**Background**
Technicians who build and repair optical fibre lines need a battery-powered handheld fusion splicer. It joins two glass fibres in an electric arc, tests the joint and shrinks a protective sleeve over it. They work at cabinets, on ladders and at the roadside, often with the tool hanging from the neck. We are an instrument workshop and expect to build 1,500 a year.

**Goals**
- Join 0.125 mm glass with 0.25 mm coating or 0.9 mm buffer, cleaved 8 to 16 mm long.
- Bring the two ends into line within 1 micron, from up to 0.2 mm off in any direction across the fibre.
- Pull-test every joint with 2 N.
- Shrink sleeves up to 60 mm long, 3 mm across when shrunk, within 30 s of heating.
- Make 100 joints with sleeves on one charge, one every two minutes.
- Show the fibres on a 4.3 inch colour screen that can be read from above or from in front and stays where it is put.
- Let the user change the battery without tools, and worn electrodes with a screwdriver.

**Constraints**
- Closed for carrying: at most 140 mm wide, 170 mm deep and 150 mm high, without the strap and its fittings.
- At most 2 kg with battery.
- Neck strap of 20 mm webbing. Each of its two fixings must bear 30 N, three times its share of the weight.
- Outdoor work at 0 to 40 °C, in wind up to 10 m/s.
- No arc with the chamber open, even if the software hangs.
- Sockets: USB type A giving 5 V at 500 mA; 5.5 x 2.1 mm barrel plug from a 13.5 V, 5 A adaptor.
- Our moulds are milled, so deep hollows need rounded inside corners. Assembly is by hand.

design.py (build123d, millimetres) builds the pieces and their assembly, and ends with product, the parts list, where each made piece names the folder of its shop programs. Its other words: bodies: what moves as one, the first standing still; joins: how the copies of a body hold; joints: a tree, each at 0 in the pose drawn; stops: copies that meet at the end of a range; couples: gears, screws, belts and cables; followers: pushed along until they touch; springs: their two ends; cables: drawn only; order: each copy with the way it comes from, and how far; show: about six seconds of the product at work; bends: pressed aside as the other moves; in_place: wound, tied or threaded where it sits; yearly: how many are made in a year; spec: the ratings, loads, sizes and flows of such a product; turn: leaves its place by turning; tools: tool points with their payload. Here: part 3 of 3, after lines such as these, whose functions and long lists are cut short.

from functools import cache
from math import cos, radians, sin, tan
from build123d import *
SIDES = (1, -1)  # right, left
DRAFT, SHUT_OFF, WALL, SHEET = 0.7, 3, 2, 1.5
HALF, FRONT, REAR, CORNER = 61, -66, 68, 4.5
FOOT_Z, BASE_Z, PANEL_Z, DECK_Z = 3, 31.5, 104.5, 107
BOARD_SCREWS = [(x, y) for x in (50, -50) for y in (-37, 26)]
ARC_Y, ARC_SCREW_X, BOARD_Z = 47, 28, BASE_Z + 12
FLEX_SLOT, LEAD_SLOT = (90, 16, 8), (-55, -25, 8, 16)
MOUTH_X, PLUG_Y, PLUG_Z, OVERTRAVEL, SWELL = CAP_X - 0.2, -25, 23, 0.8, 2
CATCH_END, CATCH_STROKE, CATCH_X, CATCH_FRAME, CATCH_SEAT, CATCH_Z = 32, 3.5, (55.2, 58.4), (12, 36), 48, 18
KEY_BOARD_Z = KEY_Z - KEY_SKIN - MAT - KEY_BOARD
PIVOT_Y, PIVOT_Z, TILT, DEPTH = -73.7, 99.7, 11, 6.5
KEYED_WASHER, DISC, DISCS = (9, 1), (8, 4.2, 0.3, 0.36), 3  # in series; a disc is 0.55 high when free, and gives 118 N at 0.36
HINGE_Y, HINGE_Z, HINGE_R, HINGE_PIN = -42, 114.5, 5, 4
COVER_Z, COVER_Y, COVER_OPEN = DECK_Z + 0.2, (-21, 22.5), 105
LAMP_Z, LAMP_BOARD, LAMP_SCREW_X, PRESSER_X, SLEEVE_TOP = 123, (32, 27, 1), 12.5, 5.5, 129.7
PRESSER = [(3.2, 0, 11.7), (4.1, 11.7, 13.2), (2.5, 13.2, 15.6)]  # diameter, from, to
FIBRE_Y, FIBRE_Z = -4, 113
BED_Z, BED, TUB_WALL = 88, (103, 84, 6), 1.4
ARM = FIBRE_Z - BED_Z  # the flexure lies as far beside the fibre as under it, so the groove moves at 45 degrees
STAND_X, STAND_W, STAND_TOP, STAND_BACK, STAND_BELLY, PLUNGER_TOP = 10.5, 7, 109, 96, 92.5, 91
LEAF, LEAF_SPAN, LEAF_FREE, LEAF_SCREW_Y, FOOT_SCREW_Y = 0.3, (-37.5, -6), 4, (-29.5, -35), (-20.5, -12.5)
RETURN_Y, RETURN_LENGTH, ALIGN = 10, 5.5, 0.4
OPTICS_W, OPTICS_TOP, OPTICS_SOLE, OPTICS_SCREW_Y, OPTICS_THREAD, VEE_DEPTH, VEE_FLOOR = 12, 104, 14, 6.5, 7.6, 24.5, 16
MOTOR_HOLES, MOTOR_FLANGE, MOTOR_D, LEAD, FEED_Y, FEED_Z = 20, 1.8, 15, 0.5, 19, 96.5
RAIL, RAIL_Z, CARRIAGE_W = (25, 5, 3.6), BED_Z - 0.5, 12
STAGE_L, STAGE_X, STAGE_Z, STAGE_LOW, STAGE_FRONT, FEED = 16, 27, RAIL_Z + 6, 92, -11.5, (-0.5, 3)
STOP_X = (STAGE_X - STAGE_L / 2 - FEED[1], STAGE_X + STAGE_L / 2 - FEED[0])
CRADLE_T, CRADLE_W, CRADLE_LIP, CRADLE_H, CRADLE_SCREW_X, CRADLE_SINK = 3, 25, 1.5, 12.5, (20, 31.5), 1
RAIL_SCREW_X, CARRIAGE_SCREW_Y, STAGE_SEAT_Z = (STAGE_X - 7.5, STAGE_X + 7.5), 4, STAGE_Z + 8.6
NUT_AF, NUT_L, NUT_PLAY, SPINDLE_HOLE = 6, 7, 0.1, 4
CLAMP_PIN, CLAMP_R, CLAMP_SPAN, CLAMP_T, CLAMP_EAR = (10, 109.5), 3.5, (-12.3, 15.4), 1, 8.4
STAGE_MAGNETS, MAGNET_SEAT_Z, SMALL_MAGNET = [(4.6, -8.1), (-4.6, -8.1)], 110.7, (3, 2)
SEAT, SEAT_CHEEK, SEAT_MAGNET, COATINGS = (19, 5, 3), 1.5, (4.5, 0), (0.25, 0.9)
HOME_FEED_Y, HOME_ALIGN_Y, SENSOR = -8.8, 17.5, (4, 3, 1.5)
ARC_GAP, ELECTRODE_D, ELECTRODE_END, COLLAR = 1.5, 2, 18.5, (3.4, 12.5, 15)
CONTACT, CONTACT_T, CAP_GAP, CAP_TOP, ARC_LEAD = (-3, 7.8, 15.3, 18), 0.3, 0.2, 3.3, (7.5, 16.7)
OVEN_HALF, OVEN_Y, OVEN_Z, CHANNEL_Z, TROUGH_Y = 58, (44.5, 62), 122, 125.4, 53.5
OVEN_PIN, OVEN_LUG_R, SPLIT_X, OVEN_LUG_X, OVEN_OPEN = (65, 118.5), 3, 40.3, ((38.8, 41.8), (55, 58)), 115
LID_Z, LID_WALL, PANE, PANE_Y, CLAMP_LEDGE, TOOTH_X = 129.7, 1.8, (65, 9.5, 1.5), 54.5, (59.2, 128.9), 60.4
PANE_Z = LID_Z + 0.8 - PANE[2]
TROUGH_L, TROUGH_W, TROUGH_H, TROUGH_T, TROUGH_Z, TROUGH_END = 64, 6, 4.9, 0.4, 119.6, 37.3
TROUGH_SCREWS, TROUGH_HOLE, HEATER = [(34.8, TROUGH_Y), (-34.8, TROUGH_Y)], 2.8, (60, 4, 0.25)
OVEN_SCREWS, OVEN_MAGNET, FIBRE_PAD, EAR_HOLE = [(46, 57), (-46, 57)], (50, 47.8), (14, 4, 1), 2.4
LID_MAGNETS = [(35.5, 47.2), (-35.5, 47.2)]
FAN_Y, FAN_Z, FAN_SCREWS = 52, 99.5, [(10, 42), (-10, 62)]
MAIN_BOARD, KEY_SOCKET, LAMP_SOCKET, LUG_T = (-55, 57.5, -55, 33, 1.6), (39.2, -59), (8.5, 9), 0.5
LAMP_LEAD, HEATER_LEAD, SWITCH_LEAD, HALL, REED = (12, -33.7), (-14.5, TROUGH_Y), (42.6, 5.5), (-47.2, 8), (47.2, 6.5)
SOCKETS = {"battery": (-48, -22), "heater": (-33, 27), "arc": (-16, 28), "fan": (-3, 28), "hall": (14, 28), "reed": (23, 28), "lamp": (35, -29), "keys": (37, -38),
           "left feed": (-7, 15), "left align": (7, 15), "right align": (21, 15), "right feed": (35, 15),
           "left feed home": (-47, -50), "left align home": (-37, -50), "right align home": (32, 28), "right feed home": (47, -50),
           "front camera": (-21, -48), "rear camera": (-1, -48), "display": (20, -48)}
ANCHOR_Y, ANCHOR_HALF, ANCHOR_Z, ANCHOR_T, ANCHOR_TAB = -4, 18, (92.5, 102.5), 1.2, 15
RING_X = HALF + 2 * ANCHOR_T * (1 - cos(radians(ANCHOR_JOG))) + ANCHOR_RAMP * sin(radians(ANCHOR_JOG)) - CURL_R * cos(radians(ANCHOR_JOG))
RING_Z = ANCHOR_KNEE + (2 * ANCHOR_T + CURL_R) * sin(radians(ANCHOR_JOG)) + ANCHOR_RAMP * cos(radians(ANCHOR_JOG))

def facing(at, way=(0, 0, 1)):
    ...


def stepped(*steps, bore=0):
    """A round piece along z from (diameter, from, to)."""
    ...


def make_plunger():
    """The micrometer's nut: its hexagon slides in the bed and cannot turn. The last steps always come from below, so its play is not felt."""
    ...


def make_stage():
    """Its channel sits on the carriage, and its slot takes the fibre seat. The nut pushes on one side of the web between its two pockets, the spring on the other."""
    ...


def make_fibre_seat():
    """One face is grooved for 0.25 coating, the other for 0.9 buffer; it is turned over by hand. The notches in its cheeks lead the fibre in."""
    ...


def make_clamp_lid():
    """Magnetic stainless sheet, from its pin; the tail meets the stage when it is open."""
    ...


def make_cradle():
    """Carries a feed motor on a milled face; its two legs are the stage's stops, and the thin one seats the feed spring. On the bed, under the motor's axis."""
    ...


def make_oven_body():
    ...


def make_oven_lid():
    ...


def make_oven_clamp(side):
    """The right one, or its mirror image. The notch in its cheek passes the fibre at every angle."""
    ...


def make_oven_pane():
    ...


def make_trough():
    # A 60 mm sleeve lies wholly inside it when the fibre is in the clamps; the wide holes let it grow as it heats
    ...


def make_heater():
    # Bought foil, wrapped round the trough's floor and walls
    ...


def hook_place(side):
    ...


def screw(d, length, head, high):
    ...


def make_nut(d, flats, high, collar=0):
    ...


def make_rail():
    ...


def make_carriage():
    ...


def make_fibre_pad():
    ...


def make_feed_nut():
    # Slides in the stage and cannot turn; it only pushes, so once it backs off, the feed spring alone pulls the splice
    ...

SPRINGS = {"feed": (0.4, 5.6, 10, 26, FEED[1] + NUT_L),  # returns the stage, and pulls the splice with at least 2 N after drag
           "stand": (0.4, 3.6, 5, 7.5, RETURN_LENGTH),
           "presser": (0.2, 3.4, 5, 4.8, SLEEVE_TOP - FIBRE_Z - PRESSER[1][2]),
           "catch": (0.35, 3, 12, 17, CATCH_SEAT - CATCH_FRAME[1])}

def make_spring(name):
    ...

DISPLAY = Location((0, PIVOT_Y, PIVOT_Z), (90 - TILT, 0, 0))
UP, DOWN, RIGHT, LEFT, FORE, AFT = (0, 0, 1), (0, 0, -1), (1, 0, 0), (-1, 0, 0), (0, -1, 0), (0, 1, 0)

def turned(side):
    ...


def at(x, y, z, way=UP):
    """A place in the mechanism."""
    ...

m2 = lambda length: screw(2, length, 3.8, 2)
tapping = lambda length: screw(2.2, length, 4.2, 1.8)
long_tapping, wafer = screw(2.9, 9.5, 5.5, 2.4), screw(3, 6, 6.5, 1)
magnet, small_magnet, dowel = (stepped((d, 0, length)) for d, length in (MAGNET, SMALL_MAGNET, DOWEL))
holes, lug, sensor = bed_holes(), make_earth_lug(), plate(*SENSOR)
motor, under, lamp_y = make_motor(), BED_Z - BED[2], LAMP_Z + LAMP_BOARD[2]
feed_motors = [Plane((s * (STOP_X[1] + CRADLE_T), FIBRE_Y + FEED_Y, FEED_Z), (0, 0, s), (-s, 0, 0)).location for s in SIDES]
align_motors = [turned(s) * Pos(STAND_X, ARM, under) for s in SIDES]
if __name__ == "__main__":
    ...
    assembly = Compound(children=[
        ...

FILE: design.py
        *[turned(s) * Pos(STAND_X, y, BED_Z + LEAF) * screw(2, 5, 4, 1.6) for s in SIDES for y in LEAF_SCREW_Y],  # Flexure screw
        *[turned(s) * Pos(STAND_X, RETURN_Y, STAND_BACK) * make_spring("stand") for s in SIDES],  # Stand spring
        *[turned(s) * Pos(STAND_X, RETURN_Y, STAND_BACK + RETURN_LENGTH) * m2(16) for s in SIDES],  # Spring screw
        *[turned(s) * Pos(STAND_X, RETURN_Y, BED_Z) * make_nut(2, 4, 1.6) for s in SIDES],  # Jam nut
        *[place * Pos(0, 0, ALIGN) * make_plunger() for place in align_motors],  # Plunger
        *[place * motor for place in align_motors],  # Align motor
        *[place * stepped((3, -6, 7)) for place in align_motors],  # Align spindle
        *[place * facing((0, k * MOTOR_HOLES / 2, -MOTOR_FLANGE), DOWN) * m2(6) for place in align_motors for k in SIDES],  # Motor screw

        *[place * facing((0, k * MOTOR_HOLES / 2, -MOTOR_FLANGE), DOWN) * stepped((5, 0, 0.3), bore=2.2) for place in feed_motors for k in SIDES],  # Washer
        *[place * facing((0, k * MOTOR_HOLES / 2, -MOTOR_FLANGE - 0.3), DOWN) * m2(5) for place in feed_motors for k in SIDES],  # Cradle screw

        *[at(s * STAGE_X, 0, RAIL_Z) * make_rail() for s in SIDES],  # Rail
        *[at(s * STAGE_X, 0, RAIL_Z) * make_carriage() for s in SIDES],  # Carriage
        *[Pos(0, FIBRE_Y + FEED_Y, BED_Z) * Rot(0, 0, 90 - 90 * s) * make_cradle() for s in SIDES],  # Motor cradle
        *[at(x, y, under + sunk, DOWN) * m2(8) for kind, sunk in (("rails", 0), ("cradles", CRADLE_SINK)) for x, y in holes[kind][1]],  # Rail screw
        *[at(s * STAGE_X, 0, 0) * make_stage() for s in SIDES],  # Feed stage
        *[at(s * STAGE_X, k * CARRIAGE_SCREW_Y, STAGE_SEAT_Z) * m2(10) for s in SIDES for k in SIDES],  # Stage screw
        *[Plane((s * (STAGE_X + STAGE_L / 2), FIBRE_Y + FEED_Y, FEED_Z), AFT, (-s, 0, 0)).location * make_feed_nut() for s in SIDES],  # Feed nut
        *[at(s * STOP_X[0], FEED_Y, FEED_Z, (s, 0, 0)) * make_spring("feed") for s in SIDES],  # Feed spring
        *[place * motor for place in feed_motors],  # Feed motor
        *[place * stepped((3, -6, 20)) for place in feed_motors],  # Feed spindle
        *[at(s * STAGE_X, *CLAMP_PIN) * make_clamp_lid() for s in SIDES],  # Clamp lid
        *[at(s * STAGE_X - 10, *CLAMP_PIN, (1, 0, 0)) * stepped((2, 0, 20)) for s in SIDES],  # Clamp pin
        *[at(s * STAGE_X + x, y, MAGNET_SEAT_Z) * magnet for s in SIDES for x, y in STAGE_MAGNETS],  # Stage magnet
        *[at(s * STAGE_X + SEAT_MAGNET[0], SEAT_MAGNET[1], FIBRE_Z - SEAT[2] - 0.1, DOWN) * small_magnet for s in SIDES],  # Seat magnet
        *[at(s * STAGE_X, 0, FIBRE_Z) * make_fibre_seat() for s in SIDES],  # Fibre seat
        *[at(s * STAGE_X, 0, FIBRE_Z) * make_fibre_pad() for s in SIDES],  # Fibre pad

        Pos() * make_oven_body(),  # Oven body-1
        *[facing((x, y, PANEL_Z), DOWN) * long_tapping for x, y in OVEN_SCREWS],  # Oven screw
        Pos(0, TROUGH_Y, TROUGH_Z) * make_trough(),  # Trough-1
        *[Pos(x, y, TROUGH_Z + TROUGH_T) * tapping(6.5) for x, y in TROUGH_SCREWS],  # Trough screw
        Pos(0, TROUGH_Y, TROUGH_Z - HEATER[2]) * make_heater(),  # Heater-1
        Pos() * make_oven_lid(),  # Oven lid-1
        Pos(0, PANE_Y, PANE_Z) * make_oven_pane(),  # Oven window-1
        Pos() * make_oven_clamp(1),  # Right oven clamp-1
        Pos() * make_oven_clamp(-1),  # Left oven clamp-1
        *[facing((s * 36.5, *OVEN_PIN), (s, 0, 0)) * stepped((2, 0, 24), bore=1.2) for s in SIDES],  # Oven pin
        *[Pos(s * OVEN_MAGNET[0], OVEN_MAGNET[1], OVEN_Z - SMALL_MAGNET[1]) * small_magnet for s in SIDES],  # Oven magnet
        *[Pos(x, y, CHANNEL_Z - SMALL_MAGNET[1]) * small_magnet for x, y in LID_MAGNETS],  # Lid magnet
        *[Pos(x, y, CHANNEL_Z + 0.1) * small_magnet for x, y in LID_MAGNETS],  # Lid magnet
        *[Pos(s * OVEN_MAGNET[0], OVEN_MAGNET[1], OVEN_Z + 0.1) * stepped((3, 0, 3)) for s in SIDES],  # Clamp magnet
        *[Pos(s * OVEN_MAGNET[0], TROUGH_Y, OVEN_Z) * make_fibre_pad() for s in SIDES],  # Fibre pad
    ])


def made(folder, material, finish, **more):
    return {"folder": folder, "material": material, "finish": finish, **more}


def unit(name, finish, grams, **more):
    return {"bought": name, "finish": finish, "grams": grams, **more}


def thread(male, d, pitch, start, end):
    return {"male": male, "d": d, "pitch": pitch, "from": list(start), "to": list(end)}


def copies(name, *numbers):
    return [f"{name}-{n}" for n in numbers]


def put(names, way, travel=30, **more):
    return {"put": names.split(", ") if isinstance(names, str) else names, "from": list(way), "travel": travel, **more}


def group(name, *steps):
    return {"group": name, "steps": list(steps)}


def hinge(name, moves, at, axis, span, on="frame", **more):
    return {"name": name, "type": "hinge", "on": on, "moves": moves, "at": list(at), "axis": list(axis), "range": list(span), **more}


def slide(name, moves, at, axis, span, on="frame", **more):
    return {**hinge(name, moves, at, axis, span, on, **more), "type": "slide"}


def stop(joint, value, a, b):
    return {"joint": joint, "at": value, "between": [a, b]}


def loom(cores, d, *route, way=RIGHT, row=RIGHT, pitch=2, finish="black rubber"):
    """Wires side by side along points (x, y, z) on the frame, or (x, y, z, body); they fan out to the socket's row of pins."""
    spots, gaps = [Vector(p[:3]) for p in route], [Vector(way) * (d + 0.2)] * (len(route) - 2) + [Vector(row) * pitch] * 2
    ways = [list((b - a).normalized()) for a, b in zip(spots[:1] + spots, spots[1:] + spots[-1:])]
    return [{"d": d, "finish": finish, "through": [[p[3] if p[3:] else "frame", list(spot + gap * (k - (cores - 1) / 2)), along]
                                                   for p, spot, gap, along in zip(route, spots, gaps, ways)]} for k in range(cores)]


def plug(name):
    """Down into a socket of the main board."""
    return (*SOCKETS[name], BOARD_Z + 16), (*SOCKETS[name], BOARD_Z + 2)


def ribbon(name):
    """Round the main board's front edge into a ribbon socket."""
    x, y = SOCKETS[name]
    return (x, y - 10, BOARD_Z + 12), (x, y - 7, BOARD_Z + 3), (x, y + 1.8, BOARD_Z + 2.2)


def by_bed(side, *points):
    """Places in the mechanism's right half, or turned half round."""
    return [(side * x, FIBRE_Y + side * y, z) for x, y, z in points]


def side_notch(side, y):
    """Out of the tub at its side, and down past the bed."""
    return (side * 47, FIBRE_Y + HOME_FEED_Y, IN_NOTCH), (side * 54, FIBRE_Y + HOME_FEED_Y, IN_NOTCH), (side * 55, y, 76)


def on_display(y, z):
    return (*(DISPLAY * Pos(0, y, z)).position, "display")


BLACK, BLUE, ANODISED = "#1c1b1f plastic", "#4f8fe6 paint", "black anodised"
CASE, ALU, PANEL, SPRING = "PC-ABS V0", "aluminium 6061-T6", "aluminium 5052-H32", "stainless steel 304"
ALIGN_MOTOR = "geared stepper motor 15 mm 5 V 1 W 1:50 with M3 x 7 spindle"
FEED_MOTOR = "geared stepper motor 15 mm 5 V 1 W 1:50 with M3 x 20 spindle"
GUIDE, HOOK = "miniature ball slide 5 x 25", "swivel snap hook clip with spring gate, for 20 mm webbing"
TURNS, IN_NOTCH = 360 / LEAD, BED_Z + 1
PAIRS = [(1, 1, "right"), (2, -1, "left")]
FACE = (0, -cos(radians(TILT)), sin(radians(TILT)))

product = {
    "name": "Handheld optical fibre fusion splicer",
    "yearly": 1500,
    "pieces": {
        "Base": made("base", CASE, BLACK),
        "Deck": made("deck", CASE, BLACK),
        "Wind cover": made("cover", CASE, BLACK),
        "Bezel": made("bezel", CASE, BLACK),
        "Display back": made("display_back", CASE, BLACK),
        "Pack case": made("pack_case", CASE, BLACK),
        "Pack lid": made("pack_lid", CASE, BLACK),
        "Battery catch": made("catch", CASE, BLACK),
        "Oven body": made("oven_body", "PPS-GF40", BLACK),
        "Oven lid": made("oven_lid", "PC V0", BLACK),
        "Oven window": made("oven_pane", "PC", "clear"),
        "Right oven clamp": made("oven_clamp_right", "PC V0", BLACK),
        "Left oven clamp": made("oven_clamp_left", "PC V0", BLACK),
        "Electrode holder": made("electrode_holder", "PPS-GF40", "#8a7a5c plastic"),
        "Electrode cap": made("electrode_cap", "PPS-GF40", "#8a7a5c plastic"),
        "Key mat": made("key_mat", "silicone", "black rubber"),
        "Overlay": made("overlay", "PC", "#5aa9f4 plastic"),
        "Cover plate": made("cover_plate", "PC", "#5aa9f4 plastic"),
        "Badge": made("badge", "PC", "#3a3a40 plastic"),
        "Lens": made("lens", "acrylic", "clear"),
        "Inlet seal": made("seal", "foam", "black rubber"),
        "Fibre pad": made("fibre_pad", "rubber EPDM", "black rubber"),
        "Chassis": made("chassis", PANEL, BLUE),
        "Front panel": made("front_panel", PANEL, BLUE),
        "Right panel": made("panel_right", PANEL, BLUE),
        "Left panel": made("panel_left", PANEL, BLUE),
        "Hinge bracket": made("hinge_bracket", "structural steel S355", "nickel"),
        "Keyed washer": made("keyed_washer", "phosphor bronze", "phosphor bronze"),
        "Electrode contact": made("contact", "phosphor bronze", "phosphor bronze"),
        "Keeper": made("keeper", "free-cutting steel 11SMnPb30", "zinc steel"),
        "Strap anchor": made("anchor", "stainless steel 304", "stainless steel"),
        "D ring": made("ring", "stainless steel 304", "stainless steel"),
        "Trough": made("trough", PANEL, "aluminium"),
        "Motor cradle": made("cradle", ALU, ANODISED),
        "Clamp lid": made("clamp_lid", "stainless steel 430", "stainless steel"),
        "Flexure": made("flexure", "stainless spring steel 301", "stainless steel", flexible=True),
        "Ejector spring": made("ejector", "stainless spring steel 301", "stainless steel", flexible=True),
        "Fibre seat": made("fibre_seat", "free-cutting steel 11SMnPb30", "nickel"),
        "Bed": made("bed", ALU, ANODISED),
        "Optics block": made("optics_block", ALU, ANODISED),
        "Groove stand": made("stand", ALU, ANODISED),
        "Feed stage": made("stage", ALU, ANODISED),
        "Hinge block": made("hinge_block", ALU, ANODISED),
        "Cover pin": made("cover_pin", "free-cutting steel 11SMnPb30", "blackened steel"),
        "Hinge shaft": made("hinge_shaft", "brass C360", "brass"),
        "Plunger": made("plunger", "brass C360", "brass"),
        "Feed nut": made("feed_nut", "brass C360", "brass"),
        "Presser": made("presser", "phenolic laminate", "#6b4a2b plastic"),
        **{f"{name.capitalize()} spring": made(f"{name}_spring", SPRING, "stainless steel") for name in SPRINGS},
        "Main board": made("main_board", "FR4", "green plastic"),
        "Key board": made("key_board", "FR4", "green plastic"),
        "Lamp board": made("lamp_board", "FR4", "green plastic"),
        "Cells": unit("lithium polymer pack 3S 11.1 V 6000 mAh with charger, protection, thermistor and socket", "#3f68b5 plastic", 340),
        "Battery plug": unit("battery blade connector, 3 pole 7 A", "black plastic", 3),
        "Arc module": unit("potted constant-current arc inverter 12 V 15 W, 7 kV strike, with set-point input and current monitor", "black plastic", 45),
        "LCD": unit("4.3 inch TFT module 3.3 V 0.8 W, parallel RGB", "#3b78ee plastic", 55),
        "Camera": unit("microscope CMOS camera 3.3 V 0.2 W, 8 bit parallel, with 7.5x objective and focus ring", "blackened steel", 8),
        "Align motor": unit(ALIGN_MOTOR, "zinc steel", 14),
        "Align spindle": unit(ALIGN_MOTOR, "stainless steel", 1, threads=[thread(True, 3, LEAD, (0, 0, 0), (0, 0, 7))]),
        "Feed motor": unit(FEED_MOTOR, "zinc steel", 14),
        "Feed spindle": unit(FEED_MOTOR, "stainless steel", 1.5, threads=[thread(True, 3, LEAD, (0, 0, 0), (0, 0, 20))]),
        "Rail": unit(GUIDE, "stainless steel", 3, threads=[thread(False, 2, 0.4, (x - STAGE_X, 0, 0), (x - STAGE_X, 0, 3.6)) for x in RAIL_SCREW_X]),
        "Carriage": unit(GUIDE, "stainless steel", 4, threads=[thread(False, 2, 0.4, (0, s * CARRIAGE_SCREW_Y, 6), (0, s * CARRIAGE_SCREW_Y, 4)) for s in SIDES]),
        "V groove": unit("zirconia V-groove block for 0.125 mm fibre", "#2f62d8 plastic", 1.5, material="ceramic"),
        "Electrode": unit("tungsten splicer electrode 2 x 18 with collar", "stainless steel", 1, material="tungsten"),
        "Heater": unit("polyimide foil heater 12 V 40 W with thermistor, thermal fuse and silicone adhesive for 260 C", "#b8741a plastic", 1, material="polyimide"),
        "Fan": unit("fan 25 x 7 5 V 0.5 W 2.5 CFM", "black plastic", 5),
        "Hall switch": unit("Hall sensor 3.3 V with three leads", "black plastic", 0.2),
        "Reed switch": unit("moulded reed switch, normally open, with two leads", "black plastic", 0.2),
        "Home sensor": unit("linear Hall sensor 3.3 V with three leads", "black plastic", 0.2),
        "Lid magnet": unit("samarium cobalt magnet 3 x 2, for 300 C", "chrome", 0.12, material="samarium cobalt"),
        "Earth lug": unit("toothed ring terminal M3", "zinc steel", 0.4, material="brass"),
        "Snap hook": unit(HOOK, "chrome", 2, material="zinc"),
        "Hook gate": unit(HOOK, "chrome", 0.05, material="spring steel", flexible=True),
        "Hook eye": unit(HOOK, "chrome", 3, material="zinc"),
        "Strap": unit("webbing strap 20 mm", "black fabric", 15, material="fabric"),
        "Grommet": unit("oval rubber grommet for a 16 x 8 slot in 3 mm", "black rubber", 0.4, material="rubber"),
        "Disc spring": unit("disc spring DIN 2093 B 8 x 4.2 x 0.3", "blackened steel", 0.1, material="spring steel"),
        "Clamp pin": unit("centre-grooved pin ISO 8742 2x20", "stainless steel", 0.5),  # its grooves grip the stage and are not drawn
        "Oven pin": unit("light coiled spring pin ISO 8751 2x24", "stainless steel", 0.3),
        "Panel screw": unit("wafer head screw M3x6", "stainless steel", 0.5, threads=[thread(True, 3, 0.5, (0, 0, 0), (0, 0, -6))]),
        "Cap screw": unit("PEEK pan head screw M2x16", "#c9b48c plastic", 0.1, threads=[thread(True, 2, 0.4, (0, 0, 0), (0, 0, -16))]),
        **{name: {"bought": size} for size, names in {
            "FOOT 10x3": ["Foot"], "STANDOFF M3x12": ["Standoff"], "CLINCH M3": ["Clinch nut"], "INSERT M3x4": ["Insert"],
            "TAPPING 2.9x9.5": ["Floor screw", "Oven screw"], "TAPPING 2.9x16": ["Bed screw"], "TAPPING 1.7x4.5": ["Key screw"],
            "TAPPING 2.2x6.5": ["Shell screw", "Lamp screw", "Trough screw"], "TAPPING 2.2x13": ["Fan screw"],
            "ISO7045 M3x5": ["Anchor screw"], "ISO7045 M3x6": ["Board screw"], "ISO7045 M2x5": ["Flexure screw"], "ISO7380 M3x6": ["Bracket screw"],
            "ISO4762 M2x5": ["Cradle screw"], "ISO4762 M2x6": ["Hinge screw", "Motor screw"], "ISO4762 M2x8": ["Rail screw"], "ISO4762 M2x10": ["Stage screw"],
            "ISO4762 M2x16": ["Spring screw"], "ISO4762 M3x12": ["Optics screw"], "ISO4026 M2x3": ["Set screw"],
            "ISO4032 M2": ["Jam nut"], "ISO7089 M2": ["Washer"], "ISO10511 M4": ["Lock nut"], "ISO2338 2x5": ["Dowel"],
            "MAGNET 5x3": ["Cover magnet", "Stage magnet"], "MAGNET 3x3": ["Clamp magnet"],
            "MAGNET 3x2": ["Oven magnet", "Seat magnet", "Home magnet"]}.items() for name in names},
    },
    "bodies": {
        "frame": ["Base-1"],
        "pack": ["Pack case-1", "Pack lid-1", "Cells-1"],
        "catch": ["Battery catch-1"],
        "display": ["Bezel-1", "Display back-1", "LCD-1", "Lens-1", "Badge-1", "Hinge shaft-1", *copies("Shell screw", *range(1, 9)),
                    *copies("Keyed washer", 1, 2), *copies("Disc spring", *range(1, 2 * DISCS + 1)), *copies("Lock nut", 1, 2)],
        "cover": ["Wind cover-1", "Cover plate-1", "Lamp board-1", *copies("Lamp screw", 1, 2), *copies("Cover magnet", 1, 2), *copies("Inlet seal", 1, 2)],
        "oven lid": ["Oven lid-1", "Oven window-1", *copies("Lid magnet", 3, 4)],
        **{f"{side} {body}": names for n, s, side in PAIRS for body, names in {
            "oven clamp": [f"{side.capitalize()} oven clamp-1", f"Clamp magnet-{n}", f"Fibre pad-{n + 2}"],
            "stage": [f"Feed stage-{n}", f"Carriage-{n}", f"Clamp pin-{n}", f"Fibre seat-{n}", f"Seat magnet-{n}", f"Home magnet-{n}",
                      *copies("Stage magnet", 2 * n - 1, 2 * n), *copies("Stage screw", 2 * n - 1, 2 * n)],
            "clamp lid": [f"Clamp lid-{n}", f"Fibre pad-{n}"],
            "feed spindle": [f"Feed spindle-{n}"],
            "feed nut": [f"Feed nut-{n}"],
            "align spindle": [f"Align spindle-{n}"],
            "plunger": [f"Plunger-{n}"],
            "stand": [f"Groove stand-{n}", f"V groove-{n}", f"Home magnet-{n + 2}", *copies("Flexure screw", 2 * n - 1, 2 * n), *copies("Dowel", 2 * n + 5, 2 * n + 6)],
            "presser": [f"Presser-{n}"]}.items()},
    },
    "joins": [
        *[[f"Foot-{n}", "Base-1", "glue"] for n in range(1, 5)],
        ["Pack lid-1", "Pack case-1", "weld"],  # ultrasonic; the energy director is not drawn
        ["Cells-1", "Pack case-1", "glue"],  # taped to its floor
        *[[name, "Chassis-1", "press"] for name in copies("Standoff", 1, 2, 3, 4) + copies("Clinch nut", *range(1, 9))],
        *[[f"Clinch nut-{9 + 2 * i + k}", sheet, "press"] for i, sheet in enumerate(("Right panel-1", "Left panel-1", "Hinge bracket-1", "Hinge bracket-2")) for k in (0, 1)],
        *[[f"Insert-{n}", "Deck-1", "press"] for n in range(1, 5)],  # knurled, and melted in hot
        ["Grommet-1", "Chassis-1", "snap"],  # its soft lip is pushed through both sheets
        *[[name, "Bezel-1", "glue"] for name in ("LCD-1", "Lens-1", "Badge-1")],
        *[[name, "Bed-1", "press"] for name in copies("Dowel", *range(1, 7))],
        *[[name, "Bed-1", "glue"] for name in copies("Home sensor", 1, 2, 3, 4)],
        *[[name, "Oven body-1", "glue"] for name in copies("Oven magnet", 1, 2) + copies("Lid magnet", 1, 2)],
        *[[name, "Deck-1", "glue"] for name in ("Overlay-1", "Hall switch-1", "Reed switch-1", *copies("Keeper", 1, 2))],
        *[[name, "Wind cover-1", "glue"] for name in ("Cover plate-1", *copies("Cover magnet", 1, 2), *copies("Inlet seal", 1, 2))],
        *[[name, "Oven lid-1", "glue"] for name in ("Oven window-1", *copies("Lid magnet", 3, 4))],
        ["Heater-1", "Trough-1", "glue"],  # foil and adhesive stretch with the trough
        *[join for n, s, side in PAIRS for join in (
            [f"D ring-{n}", f"Strap anchor-{n}", "linked"], [f"Snap hook-{n}", f"D ring-{n}", "linked"],
            ["Strap-1", f"Hook eye-{n}", "tie"],  # looped through the eye and sewn to itself
            [f"V groove-{n}", f"Groove stand-{n}", "glue"], [f"Electrode holder-{n}", "Optics block-1", "glue"], [f"Electrode contact-{n}", f"Electrode cap-{n}", "glue"],
            *[[name, f"Groove stand-{n}", "press"] for name in copies("Dowel", 2 * n + 5, 2 * n + 6)], [f"Home magnet-{n + 2}", f"Groove stand-{n}", "glue"],
            [f"Clamp pin-{n}", f"Feed stage-{n}", "press"],
            *[[name, f"Feed stage-{n}", "glue"] for name in (f"Seat magnet-{n}", f"Home magnet-{n}", *copies("Stage magnet", 2 * n - 1, 2 * n))],
            [f"Fibre seat-{n}", f"Seat magnet-{n}", "magnet"],
            [f"Fibre pad-{n}", f"Clamp lid-{n}", "glue"], [f"Oven pin-{n}", "Oven body-1", "press"],
            [f"Clamp magnet-{n}", f"{side.capitalize()} oven clamp-1", "glue"], [f"Fibre pad-{n + 2}", f"{side.capitalize()} oven clamp-1", "glue"])],
    ],
    "joints": [
        hinge("cover", "cover", (0, HINGE_Y, HINGE_Z), RIGHT, (0, COVER_OPEN)),  # two magnets hold it shut across 0.2 of air
        hinge("display", "display", (0, PIVOT_Y, PIVOT_Z), LEFT, (-TILT, 94), holds_by=["Keyed washer-1", "Hinge bracket-1"]),
        hinge("oven lid", "oven lid", (0, *OVEN_PIN), LEFT, (0, OVEN_OPEN)),  # two pairs of magnets hold it shut
        slide("catch", "catch", (HALF, 20, CATCH_Z), AFT, (0, CATCH_STROKE)),
        slide("battery", "pack", (HALF, PLUG_Y, CATCH_Z), RIGHT, (-OVERTRAVEL, 117), after={"catch": CATCH_STROKE}, comes_out=True),
        *[joint for n, s, side in PAIRS for joint in (
            # magnets hold the oven clamps and the fibre clamps shut on their pads
            hinge(f"{side} oven clamp", f"{side} oven clamp", (s * 50, *OVEN_PIN), LEFT, (0, OVEN_OPEN)),
            hinge(f"{side} feed motor", f"{side} feed spindle", (s * STAGE_X, FIBRE_Y + FEED_Y, FEED_Z), (s, 0, 0), [TURNS * v for v in FEED]),
            slide(f"{side} pusher", f"{side} feed nut", (s * STAGE_X, FIBRE_Y + FEED_Y, FEED_Z), (-s, 0, 0), FEED),
            slide(f"{side} feed", f"{side} stage", (s * STAGE_X, FIBRE_Y, STAGE_Z), (-s, 0, 0), FEED),
            hinge(f"{side} clamp", f"{side} clamp lid", (s * STAGE_X, FIBRE_Y + CLAMP_PIN[0], CLAMP_PIN[1]), LEFT, (0, 100), f"{side} stage", after={"cover": COVER_OPEN}),
            hinge(f"{side} align motor", f"{side} align spindle", (s * STAND_X, FIBRE_Y + s * ARM, BED_Z), DOWN, (-TURNS * ALIGN, TURNS * ALIGN)),
            slide(f"{side} micrometer", f"{side} plunger", (s * STAND_X, FIBRE_Y + s * ARM, BED_Z), UP, (-ALIGN, ALIGN)),
            hinge(f"{side} align", f"{side} stand", (s * STAND_X, FIBRE_Y - s * ARM, BED_Z + LEAF / 2), (s, 0, 0), (-0.5, 0.5), flexes=f"Flexure-{n}"),
            slide(f"{side} presser", f"{side} presser", (s * PRESSER_X, FIBRE_Y, LAMP_Z), UP, (-0.7, 1), "cover"))],
    ],

    "stops": [
        stop("cover", COVER_OPEN, "Wind cover-1", "Hinge block-1"), stop("display", 94, "Bezel-1", "Deck-1"),
        stop("oven lid", 0, "Oven lid-1", "Oven body-1"), stop("oven lid", OVEN_OPEN, "Oven lid-1", "Oven body-1"),
        stop("catch", 0, "Battery catch-1", "Base-1"), stop("catch", CATCH_STROKE, "Battery catch-1", "Base-1"), stop("battery", -OVERTRAVEL, "Pack case-1", "Base-1"),
        *[item for n, s, side in PAIRS for item in (
            *[stop(f"{side} feed", v, f"Feed stage-{n}", f"Motor cradle-{n}") for v in FEED],
            stop(f"{side} pusher", FEED[0], f"Feed nut-{n}", f"Motor cradle-{n}"), stop(f"{side} pusher", FEED[1], f"Feed nut-{n}", f"Feed stage-{n}"),  # the stage is then on its own stop
            stop(f"{side} micrometer", -ALIGN, f"Plunger-{n}", f"Align motor-{n}"), stop(f"{side} micrometer", ALIGN, f"Plunger-{n}", "Bed-1"),
            stop(f"{side} clamp", 0, f"Fibre pad-{n}", f"Fibre seat-{n}"), stop(f"{side} clamp", 100, f"Clamp lid-{n}", f"Feed stage-{n}"))],
    ],
    "couples": [{"follows": f"{side} {driven}", "drive": f"{side} {motor.lower()} motor", "ratio": 1 / TURNS, "between": [f"{nut}-{n}", f"{motor} spindle-{n}"]}
                for n, s, side in PAIRS for driven, motor, nut in (("pusher", "Feed", "Feed nut"), ("micrometer", "Align", "Plunger"))],
    "followers": [{"joint": f"{side} {joint}", "between": [f"{a}-{n}", f"{b}-{n}"], "toward": -1}
                  for n, s, side in PAIRS for joint, a, b in (("feed", "Feed stage", "Feed nut"), ("align", "Groove stand", "Plunger"), ("presser", "Presser", "V groove"))],
    "bends": [["Ejector spring-1", "Pack case-1"]],
    "springs": [
        {"copy": "Catch spring-1", "from": ["catch", [sum(CATCH_X) / 2, CATCH_FRAME[1], CATCH_Z]], "to": ["frame", [sum(CATCH_X) / 2, CATCH_SEAT, CATCH_Z]]},
        *[item for n, s, side in PAIRS for item in (
            {"copy": f"Feed spring-{n}", "from": ["frame", [s * STOP_X[0], FIBRE_Y + FEED_Y, FEED_Z]], "to": [f"{side} stage", [s * (STAGE_X - STAGE_L / 2 + NUT_L), FIBRE_Y + FEED_Y, FEED_Z]]},
            {"copy": f"Stand spring-{n}", "from": [f"{side} stand", [s * STAND_X, FIBRE_Y + s * RETURN_Y, STAND_BACK]], "to": ["frame", [s * STAND_X, FIBRE_Y + s * RETURN_Y, STAND_BACK + RETURN_LENGTH]]},
            {"copy": f"Presser spring-{n}", "from": [f"{side} presser", [s * PRESSER_X, FIBRE_Y, FIBRE_Z + PRESSER[1][2]]], "to": ["cover", [s * PRESSER_X, FIBRE_Y, SLEEVE_TOP]]})],
    ],
    "cables": [
        *loom(3, 2, (-57.1, PLUG_Y, BASE_Z), (-57.1, PLUG_Y, 54), *plug("battery"), way=AFT, row=AFT, pitch=3.96, finish="red rubber"),
        *loom(4, 1.2, (*HEATER_LEAD, TROUGH_Z - HEATER[2]), (*HEATER_LEAD, 100), (-22, 50, 88), (-30, 42, 72), *plug("heater"), way=AFT, pitch=3.96, finish="white rubber"),
        *loom(4, 1.2, (-10, ARC_Y - 8, 53), (-10, ARC_Y - 10, 59), *plug("arc"), pitch=2.5, finish="red rubber"),
        *[wire for s, start in ((1, [(20, ARC_Y, 53), (20, 44, 75)]), (-1, [(-20, ARC_Y, 53), (-24, 34, 64), (-24, -36, 64), (-20, -52, 78)]))
          for wire in loom(1, 1.6, *start, *by_bed(s, (20, 46, IN_NOTCH), (20, 38, IN_NOTCH), (9, 30, 100), (7.5, 19, 104), (*ARC_LEAD, 109), (*ARC_LEAD, FIBRE_Z + ELECTRODE_D / 2)), finish="red rubber")],
        *loom(1, 1.6, *by_bed(1, (-8, OPTICS_SCREW_Y, BED_Z - BED[2] - 1.5), (-20, 10, 78)), (-45, 38, 62), (BOARD_SCREWS[3][0], BOARD_SCREWS[3][1] + 8, BOARD_Z + 3), finish="green rubber"),
        *[wire for n, s, side in PAIRS for wire in (
            *loom(4, 0.8, (s * STAND_X, FIBRE_Y + s * ARM, 64), (s * STAND_X, FIBRE_Y + s * (ARM - 2), 60), *plug(f"{side} align")),
            *loom(4, 0.8, (s * 54, FIBRE_Y + FEED_Y + 7.5, FEED_Z), (s * 55, 34, 92), (s * 54, 36, 78), (s * 40, 24, 68), *plug(f"{side} feed")),
            *loom(3, 0.8, *by_bed(s, (STAND_X - 1.5, HOME_ALIGN_Y, IN_NOTCH), (6, 22, IN_NOTCH), (6, 35, IN_NOTCH), (0, 39, IN_NOTCH), (0, 45, IN_NOTCH), (12, 46, 82), (28, 40, 68)),
                  *plug(f"{side} align home")),
            *loom(3, 0.8, (s * (STAGE_X + 3), FIBRE_Y + HOME_FEED_Y, IN_NOTCH), *side_notch(s, -20), *plug(f"{side} feed home"), way=AFT))],
        *[wire for s, cores, pitch, start, name in ((1, 2, 1.5, REED, "reed"), (-1, 3, 2, HALL, "hall")) for wire in loom(
            cores, 0.8, (start[0] - s, start[1], DECK_Z + 1), (s * SWITCH_LEAD[0], SWITCH_LEAD[1] - 2, DECK_Z), (s * 44, 0, 102), *side_notch(s, 0), (s * 20, 32, 63), *plug(name), way=AFT, pitch=pitch)],
        *loom(2, 1.2, (0, FIBRE_Y - 41.7, 71.3), (-6, -54, 65), *ribbon("front camera"), pitch=11, finish="white plastic"),
        *loom(2, 1.2, (0, FIBRE_Y + 41.7, 71.3), (-6, 40, 63), (-6, 22, 63), (6, -40, 62), *ribbon("rear camera"), pitch=11, finish="white plastic"),
        *loom(2, 1.2, on_display(-21.6, 1), on_display(-13, -2), on_display(-9.8, -5.5), (0, FRONT + SHEET, FLEX_SLOT[0]), (0, -58, 82), (0, -58, 62), *ribbon("display"), pitch=11, finish="white plastic"),
        *loom(4, 0.8, (*KEY_SOCKET, KEY_BOARD_Z - 0.5), (*KEY_SOCKET, 96), (38, -52, 75), *plug("keys"), pitch=1.5),
        *loom(2, 0.8, (LAMP_SOCKET[0], FIBRE_Y - LAMP_SOCKET[1], LAMP_Z - 0.5, "cover"), (10, -22, 120, "cover"), (*LAMP_LEAD, 109), (*LAMP_LEAD, 102),
              *by_bed(1, (20, -37, IN_NOTCH), (20, -46, IN_NOTCH), (28, -46, 76)), *plug("lamp")),
        *loom(2, 0.8, (-12.5, FAN_Y, FAN_Z - 4), (-15, FAN_Y, 88), (-12, 48, 62), *plug("fan")),
    ],
    "order": [
        {"put": ["Base-1"]}, put(copies("Foot", 1, 2, 3, 4), DOWN), put("Battery plug-1, Ejector spring-1", UP), put("Battery catch-1", UP, 40), put("Catch spring-1", UP),
        group("chassis", {"put": ["Chassis-1"]}, put(copies("Standoff", 1, 2, 3, 4) + copies("Clinch nut", 7, 8), DOWN),
              put(copies("Clinch nut", 1, 2), LEFT, 10), put(copies("Clinch nut", 3, 4), RIGHT, 10), put(copies("Clinch nut", 5, 6), AFT, 10)),
        put("@chassis", UP, 40), put(copies("Floor screw", 1, 2, 3, 4), UP, 85),
        put("Front panel-1", FORE), put(copies("Panel screw", 9, 10), FORE), put("Grommet-1", FORE),
        group("display", {"put": ["Bezel-1"]}, put("Lens-1, Badge-1", FACE), put("LCD-1, Hinge shaft-1", [-v for v in FACE]),
              put("Display back-1", [-v for v in FACE]), put(copies("Shell screw", *range(1, 9)), [-v for v in FACE]),
              *[step for n, s, side in PAIRS for step in (
                  group(f"{side} bracket", {"put": [f"Hinge bracket-{n}"]}, put(copies("Clinch nut", 2 * n + 11, 2 * n + 12), FORE, 4)),
                  *[put(name, (s, 0, 0)) for name in (f"@{side} bracket", f"Keyed washer-{n}", *copies("Disc spring", *range(DISCS * (n - 1) + 1, DISCS * n + 1)), f"Lock nut-{n}")])]),
        put("@display", FORE), put(copies("Bracket screw", 1, 2, 3, 4), AFT, 15),
        put("Main board-1, Arc module-1", UP, 80), put("Earth lug-1", UP, 80), put(copies("Board screw", *range(1, 7)), UP, 80),
        group("mechanism", {"put": ["Bed-1"]}, put(copies("Dowel", *range(1, 7)) + copies("Home sensor", 1, 2, 3, 4), UP),
              put("Optics block-1", UP), put("Earth lug-2", DOWN), put(copies("Optics screw", 1, 2), DOWN),
              *[put(f"Camera-{n}", (0, s, -1), 60) for n, s, side in PAIRS], put(copies("Set screw", 3, 4), RIGHT, 10),
              put(copies("Plunger", 1, 2), DOWN), put(copies("Align motor", 1, 2) + copies("Align spindle", 1, 2), DOWN), put(copies("Motor screw", 1, 2, 3, 4), DOWN),
              *[step for n, s, side in PAIRS for step in (
                  group(f"{side} stand", {"put": [f"Groove stand-{n}"]}, put([f"Home magnet-{n + 2}", *copies("Dowel", 2 * n + 5, 2 * n + 6)], DOWN), put(f"Flexure-{n}", DOWN),
                        put(copies("Flexure screw", 2 * n - 1, 2 * n), DOWN), put(f"Stand spring-{n}", UP), put(f"Spring screw-{n}", UP), put(f"Jam nut-{n}", DOWN)),
                  put(f"@{side} stand", UP), put(copies("Flexure screw", 2 * n + 3, 2 * n + 4), UP),
                  put(f"Rail-{n}, Carriage-{n}", UP), put(f"Motor cradle-{n}", UP),
                  put(copies("Rail screw", 2 * n - 1, 2 * n, 2 * n + 3, 2 * n + 4), DOWN),  # the cradle's two are tightened once the spindle runs in its nut
                  group(f"{side} stage", {"put": [f"Feed stage-{n}"]}, put(f"Home magnet-{n}", DOWN),
                        put([f"Seat magnet-{n}", *copies("Stage magnet", 2 * n - 1, 2 * n)], UP)),
                  put(f"@{side} stage", UP), put(copies("Stage screw", 2 * n - 1, 2 * n), UP), put(f"Fibre seat-{n}", UP),
                  group(f"{side} clamp", {"put": [f"Clamp lid-{n}"]}, put(f"Fibre pad-{n}", DOWN)), put(f"@{side} clamp", UP), put(f"Clamp pin-{n}", (s, 0, 0)),
                  put(f"Feed spring-{n}, Feed nut-{n}", AFT, 15), put(f"Feed motor-{n}, Feed spindle-{n}", (s, 0, 0)), *[put(copies(name, 2 * n - 1, 2 * n), (s, 0, 0)) for name in ("Washer", "Cradle screw")])],  # the motor is tightened where its greased nut slides freely
              put(copies("V groove", 1, 2), UP),  # bonded together on one straight gauge wire, held in the middle of both cameras' views; then the cameras are focused on it
              put(copies("Electrode holder", 1, 2), UP), put(copies("Electrode", 1, 2), UP),
              *[step for n, s, side in PAIRS for step in (group(f"{side} cap", {"put": [f"Electrode cap-{n}"]}, put(f"Electrode contact-{n}", DOWN)), put(f"@{side} cap", UP))],
              put(copies("Cap screw", 1, 2, 3, 4), UP)),
        group("oven", {"put": ["Oven body-1"]}, put(copies("Oven magnet", 1, 2) + copies("Lid magnet", 1, 2), UP),
              group("heater", {"put": ["Trough-1"]}, put("Heater-1", DOWN)), put("@heater", UP), put(copies("Trough screw", 1, 2), UP),  # its crimped leads pass the slot, then click into their plug
              group("oven lid", {"put": ["Oven lid-1"]}, put("Oven window-1", UP), put(copies("Lid magnet", 3, 4), DOWN)), put("@oven lid", UP),
              *[step for n, s, side in PAIRS for step in (
                  group(f"{side} oven clamp", {"put": [f"{side.capitalize()} oven clamp-1"]}, put(f"Clamp magnet-{n}, Fibre pad-{n + 2}", DOWN)),
                  put(f"@{side} oven clamp", UP), put(f"Oven pin-{n}", (s, 0, 0)))]),
        group("cover", {"put": ["Wind cover-1"]}, put("Cover plate-1", UP), put(copies("Cover magnet", 1, 2) + copies("Inlet seal", 1, 2), DOWN),
              put(copies("Presser spring", 1, 2), DOWN), put(copies("Presser", 1, 2), DOWN), put("Lamp board-1", DOWN), put(copies("Lamp screw", 1, 2), DOWN)),
        group("deck", {"put": ["Deck-1"]}, put(copies("Insert", 1, 2), RIGHT), put(copies("Insert", 3, 4), LEFT),
              put("Key mat-1", DOWN), put("Key board-1", DOWN), put(copies("Key screw", 1, 2, 3, 4), DOWN),
              put(["Overlay-1", "Hall switch-1", "Reed switch-1", "Hinge block-1", *copies("Keeper", 1, 2)], UP), put(copies("Hinge screw", 1, 2, 3), DOWN),
              put("@oven", UP), put(copies("Oven screw", 1, 2), DOWN), put("Fan-1", DOWN), put(copies("Fan screw", 1, 2), DOWN),
              put("@mechanism", DOWN, 50), put(copies("Bed screw", 1, 2, 3, 4), DOWN),
              put("@cover", UP, 40), put("Cover pin-1", RIGHT, 60), put(copies("Set screw", 1, 2), FORE, 4)),
        put("@deck", UP, 80),
        *[step for n, s, side in PAIRS for step in (
            group(f"{side} anchor", {"put": [f"Strap anchor-{n}"]}, put(copies("Anchor screw", 2 * n - 1, 2 * n), (s, 0, 0)),
                  {"put": [f"D ring-{n}"], "turn": {"at": [s * RING_X, ANCHOR_Y, RING_Z], "axis": [0, -s, 0], "angle": 90}, "path": [[-s * 2.5, 0, -2.5]]}),
            group(f"{side} panel", {"put": [f"{side.capitalize()} panel-1"]}, put(copies("Clinch nut", 2 * n + 7, 2 * n + 8), (-s, 0, 0)), put(f"@{side} anchor", (s, 0, 0))),
            put(f"@{side} panel", (s, 0, 0)), put(copies("Panel screw", *range(4 * n - 3, 4 * n + 1)), (s, 0, 0)),
            {"put": [f"Snap hook-{n}", f"Hook gate-{n}", f"Hook eye-{n}"], "path": [list(hook_place(s).y_axis.direction * 3.8), list(hook_place(s).z_axis.direction * 20)]})],
        {"put": ["Strap-1"], "in_place": "threaded"},
        group("pack", {"put": ["Pack case-1"]}, put("Cells-1", UP), put("Pack lid-1", UP)),
        put("@pack", RIGHT, 120, aside={"Battery catch-1": [0, CATCH_STROKE, 0]}),
    ],
    "show": [
        {"move": {"display": 45, "cover": COVER_OPEN}, "seconds": 1},
        {"move": {"right clamp": 100, "left clamp": 100}, "seconds": 0.6},
        {"move": {"right clamp": 0, "left clamp": 0}, "seconds": 0.6},
        {"move": {"right feed motor": TURNS * FEED[1], "left feed motor": TURNS * FEED[1]}, "seconds": 1},
        {"move": {"right align motor": 200, "left align motor": -200}, "seconds": 0.5},
        {"move": {"cover": 0}, "seconds": 0.8},
        {"light": True, "seconds": 0.6},
        {"move": {"oven lid": OVEN_OPEN, "right oven clamp": OVEN_OPEN, "left oven clamp": OVEN_OPEN}, "seconds": 0.7},
        {"move": {"oven lid": 0, "right oven clamp": 0, "left oven clamp": 0}, "seconds": 0.7},
    ],
    "spec": {
        "volts": 11.1, "watts": 60, "grams": 1500, "hot": {"Heater-1": 200}, "amps": {"Battery plug-1": 5.4},
        "mates": [["Main board-1", "USB type A"], ["Main board-1", "DC barrel 5.5 x 2.1"]],
        "swap": {"pull": list(RIGHT), "grip": "Pack case-1", "release": "catch", "tools": False},
        "air": {"in": list(AFT), "watts": 10, "rise": 15},  # it leaves by the oven's rear vents, not by the opposite face
        "work": [{"drive": f"{side} {motor} motor", "by": "motor", "out": f"{side} {out}", "travel": travel, "newtons": newtons, "rated": 20}
                 for n, s, side in PAIRS for motor, out, travel, newtons in (("feed", "feed", FEED[1] - FEED[0], 3.2), ("align", "micrometer", 2 * ALIGN, 3))],
        "loads": [{"on": f"Strap anchor-{n}", "newtons": 30, "way": list(UP)} for n, s, side in PAIRS],
    },
}
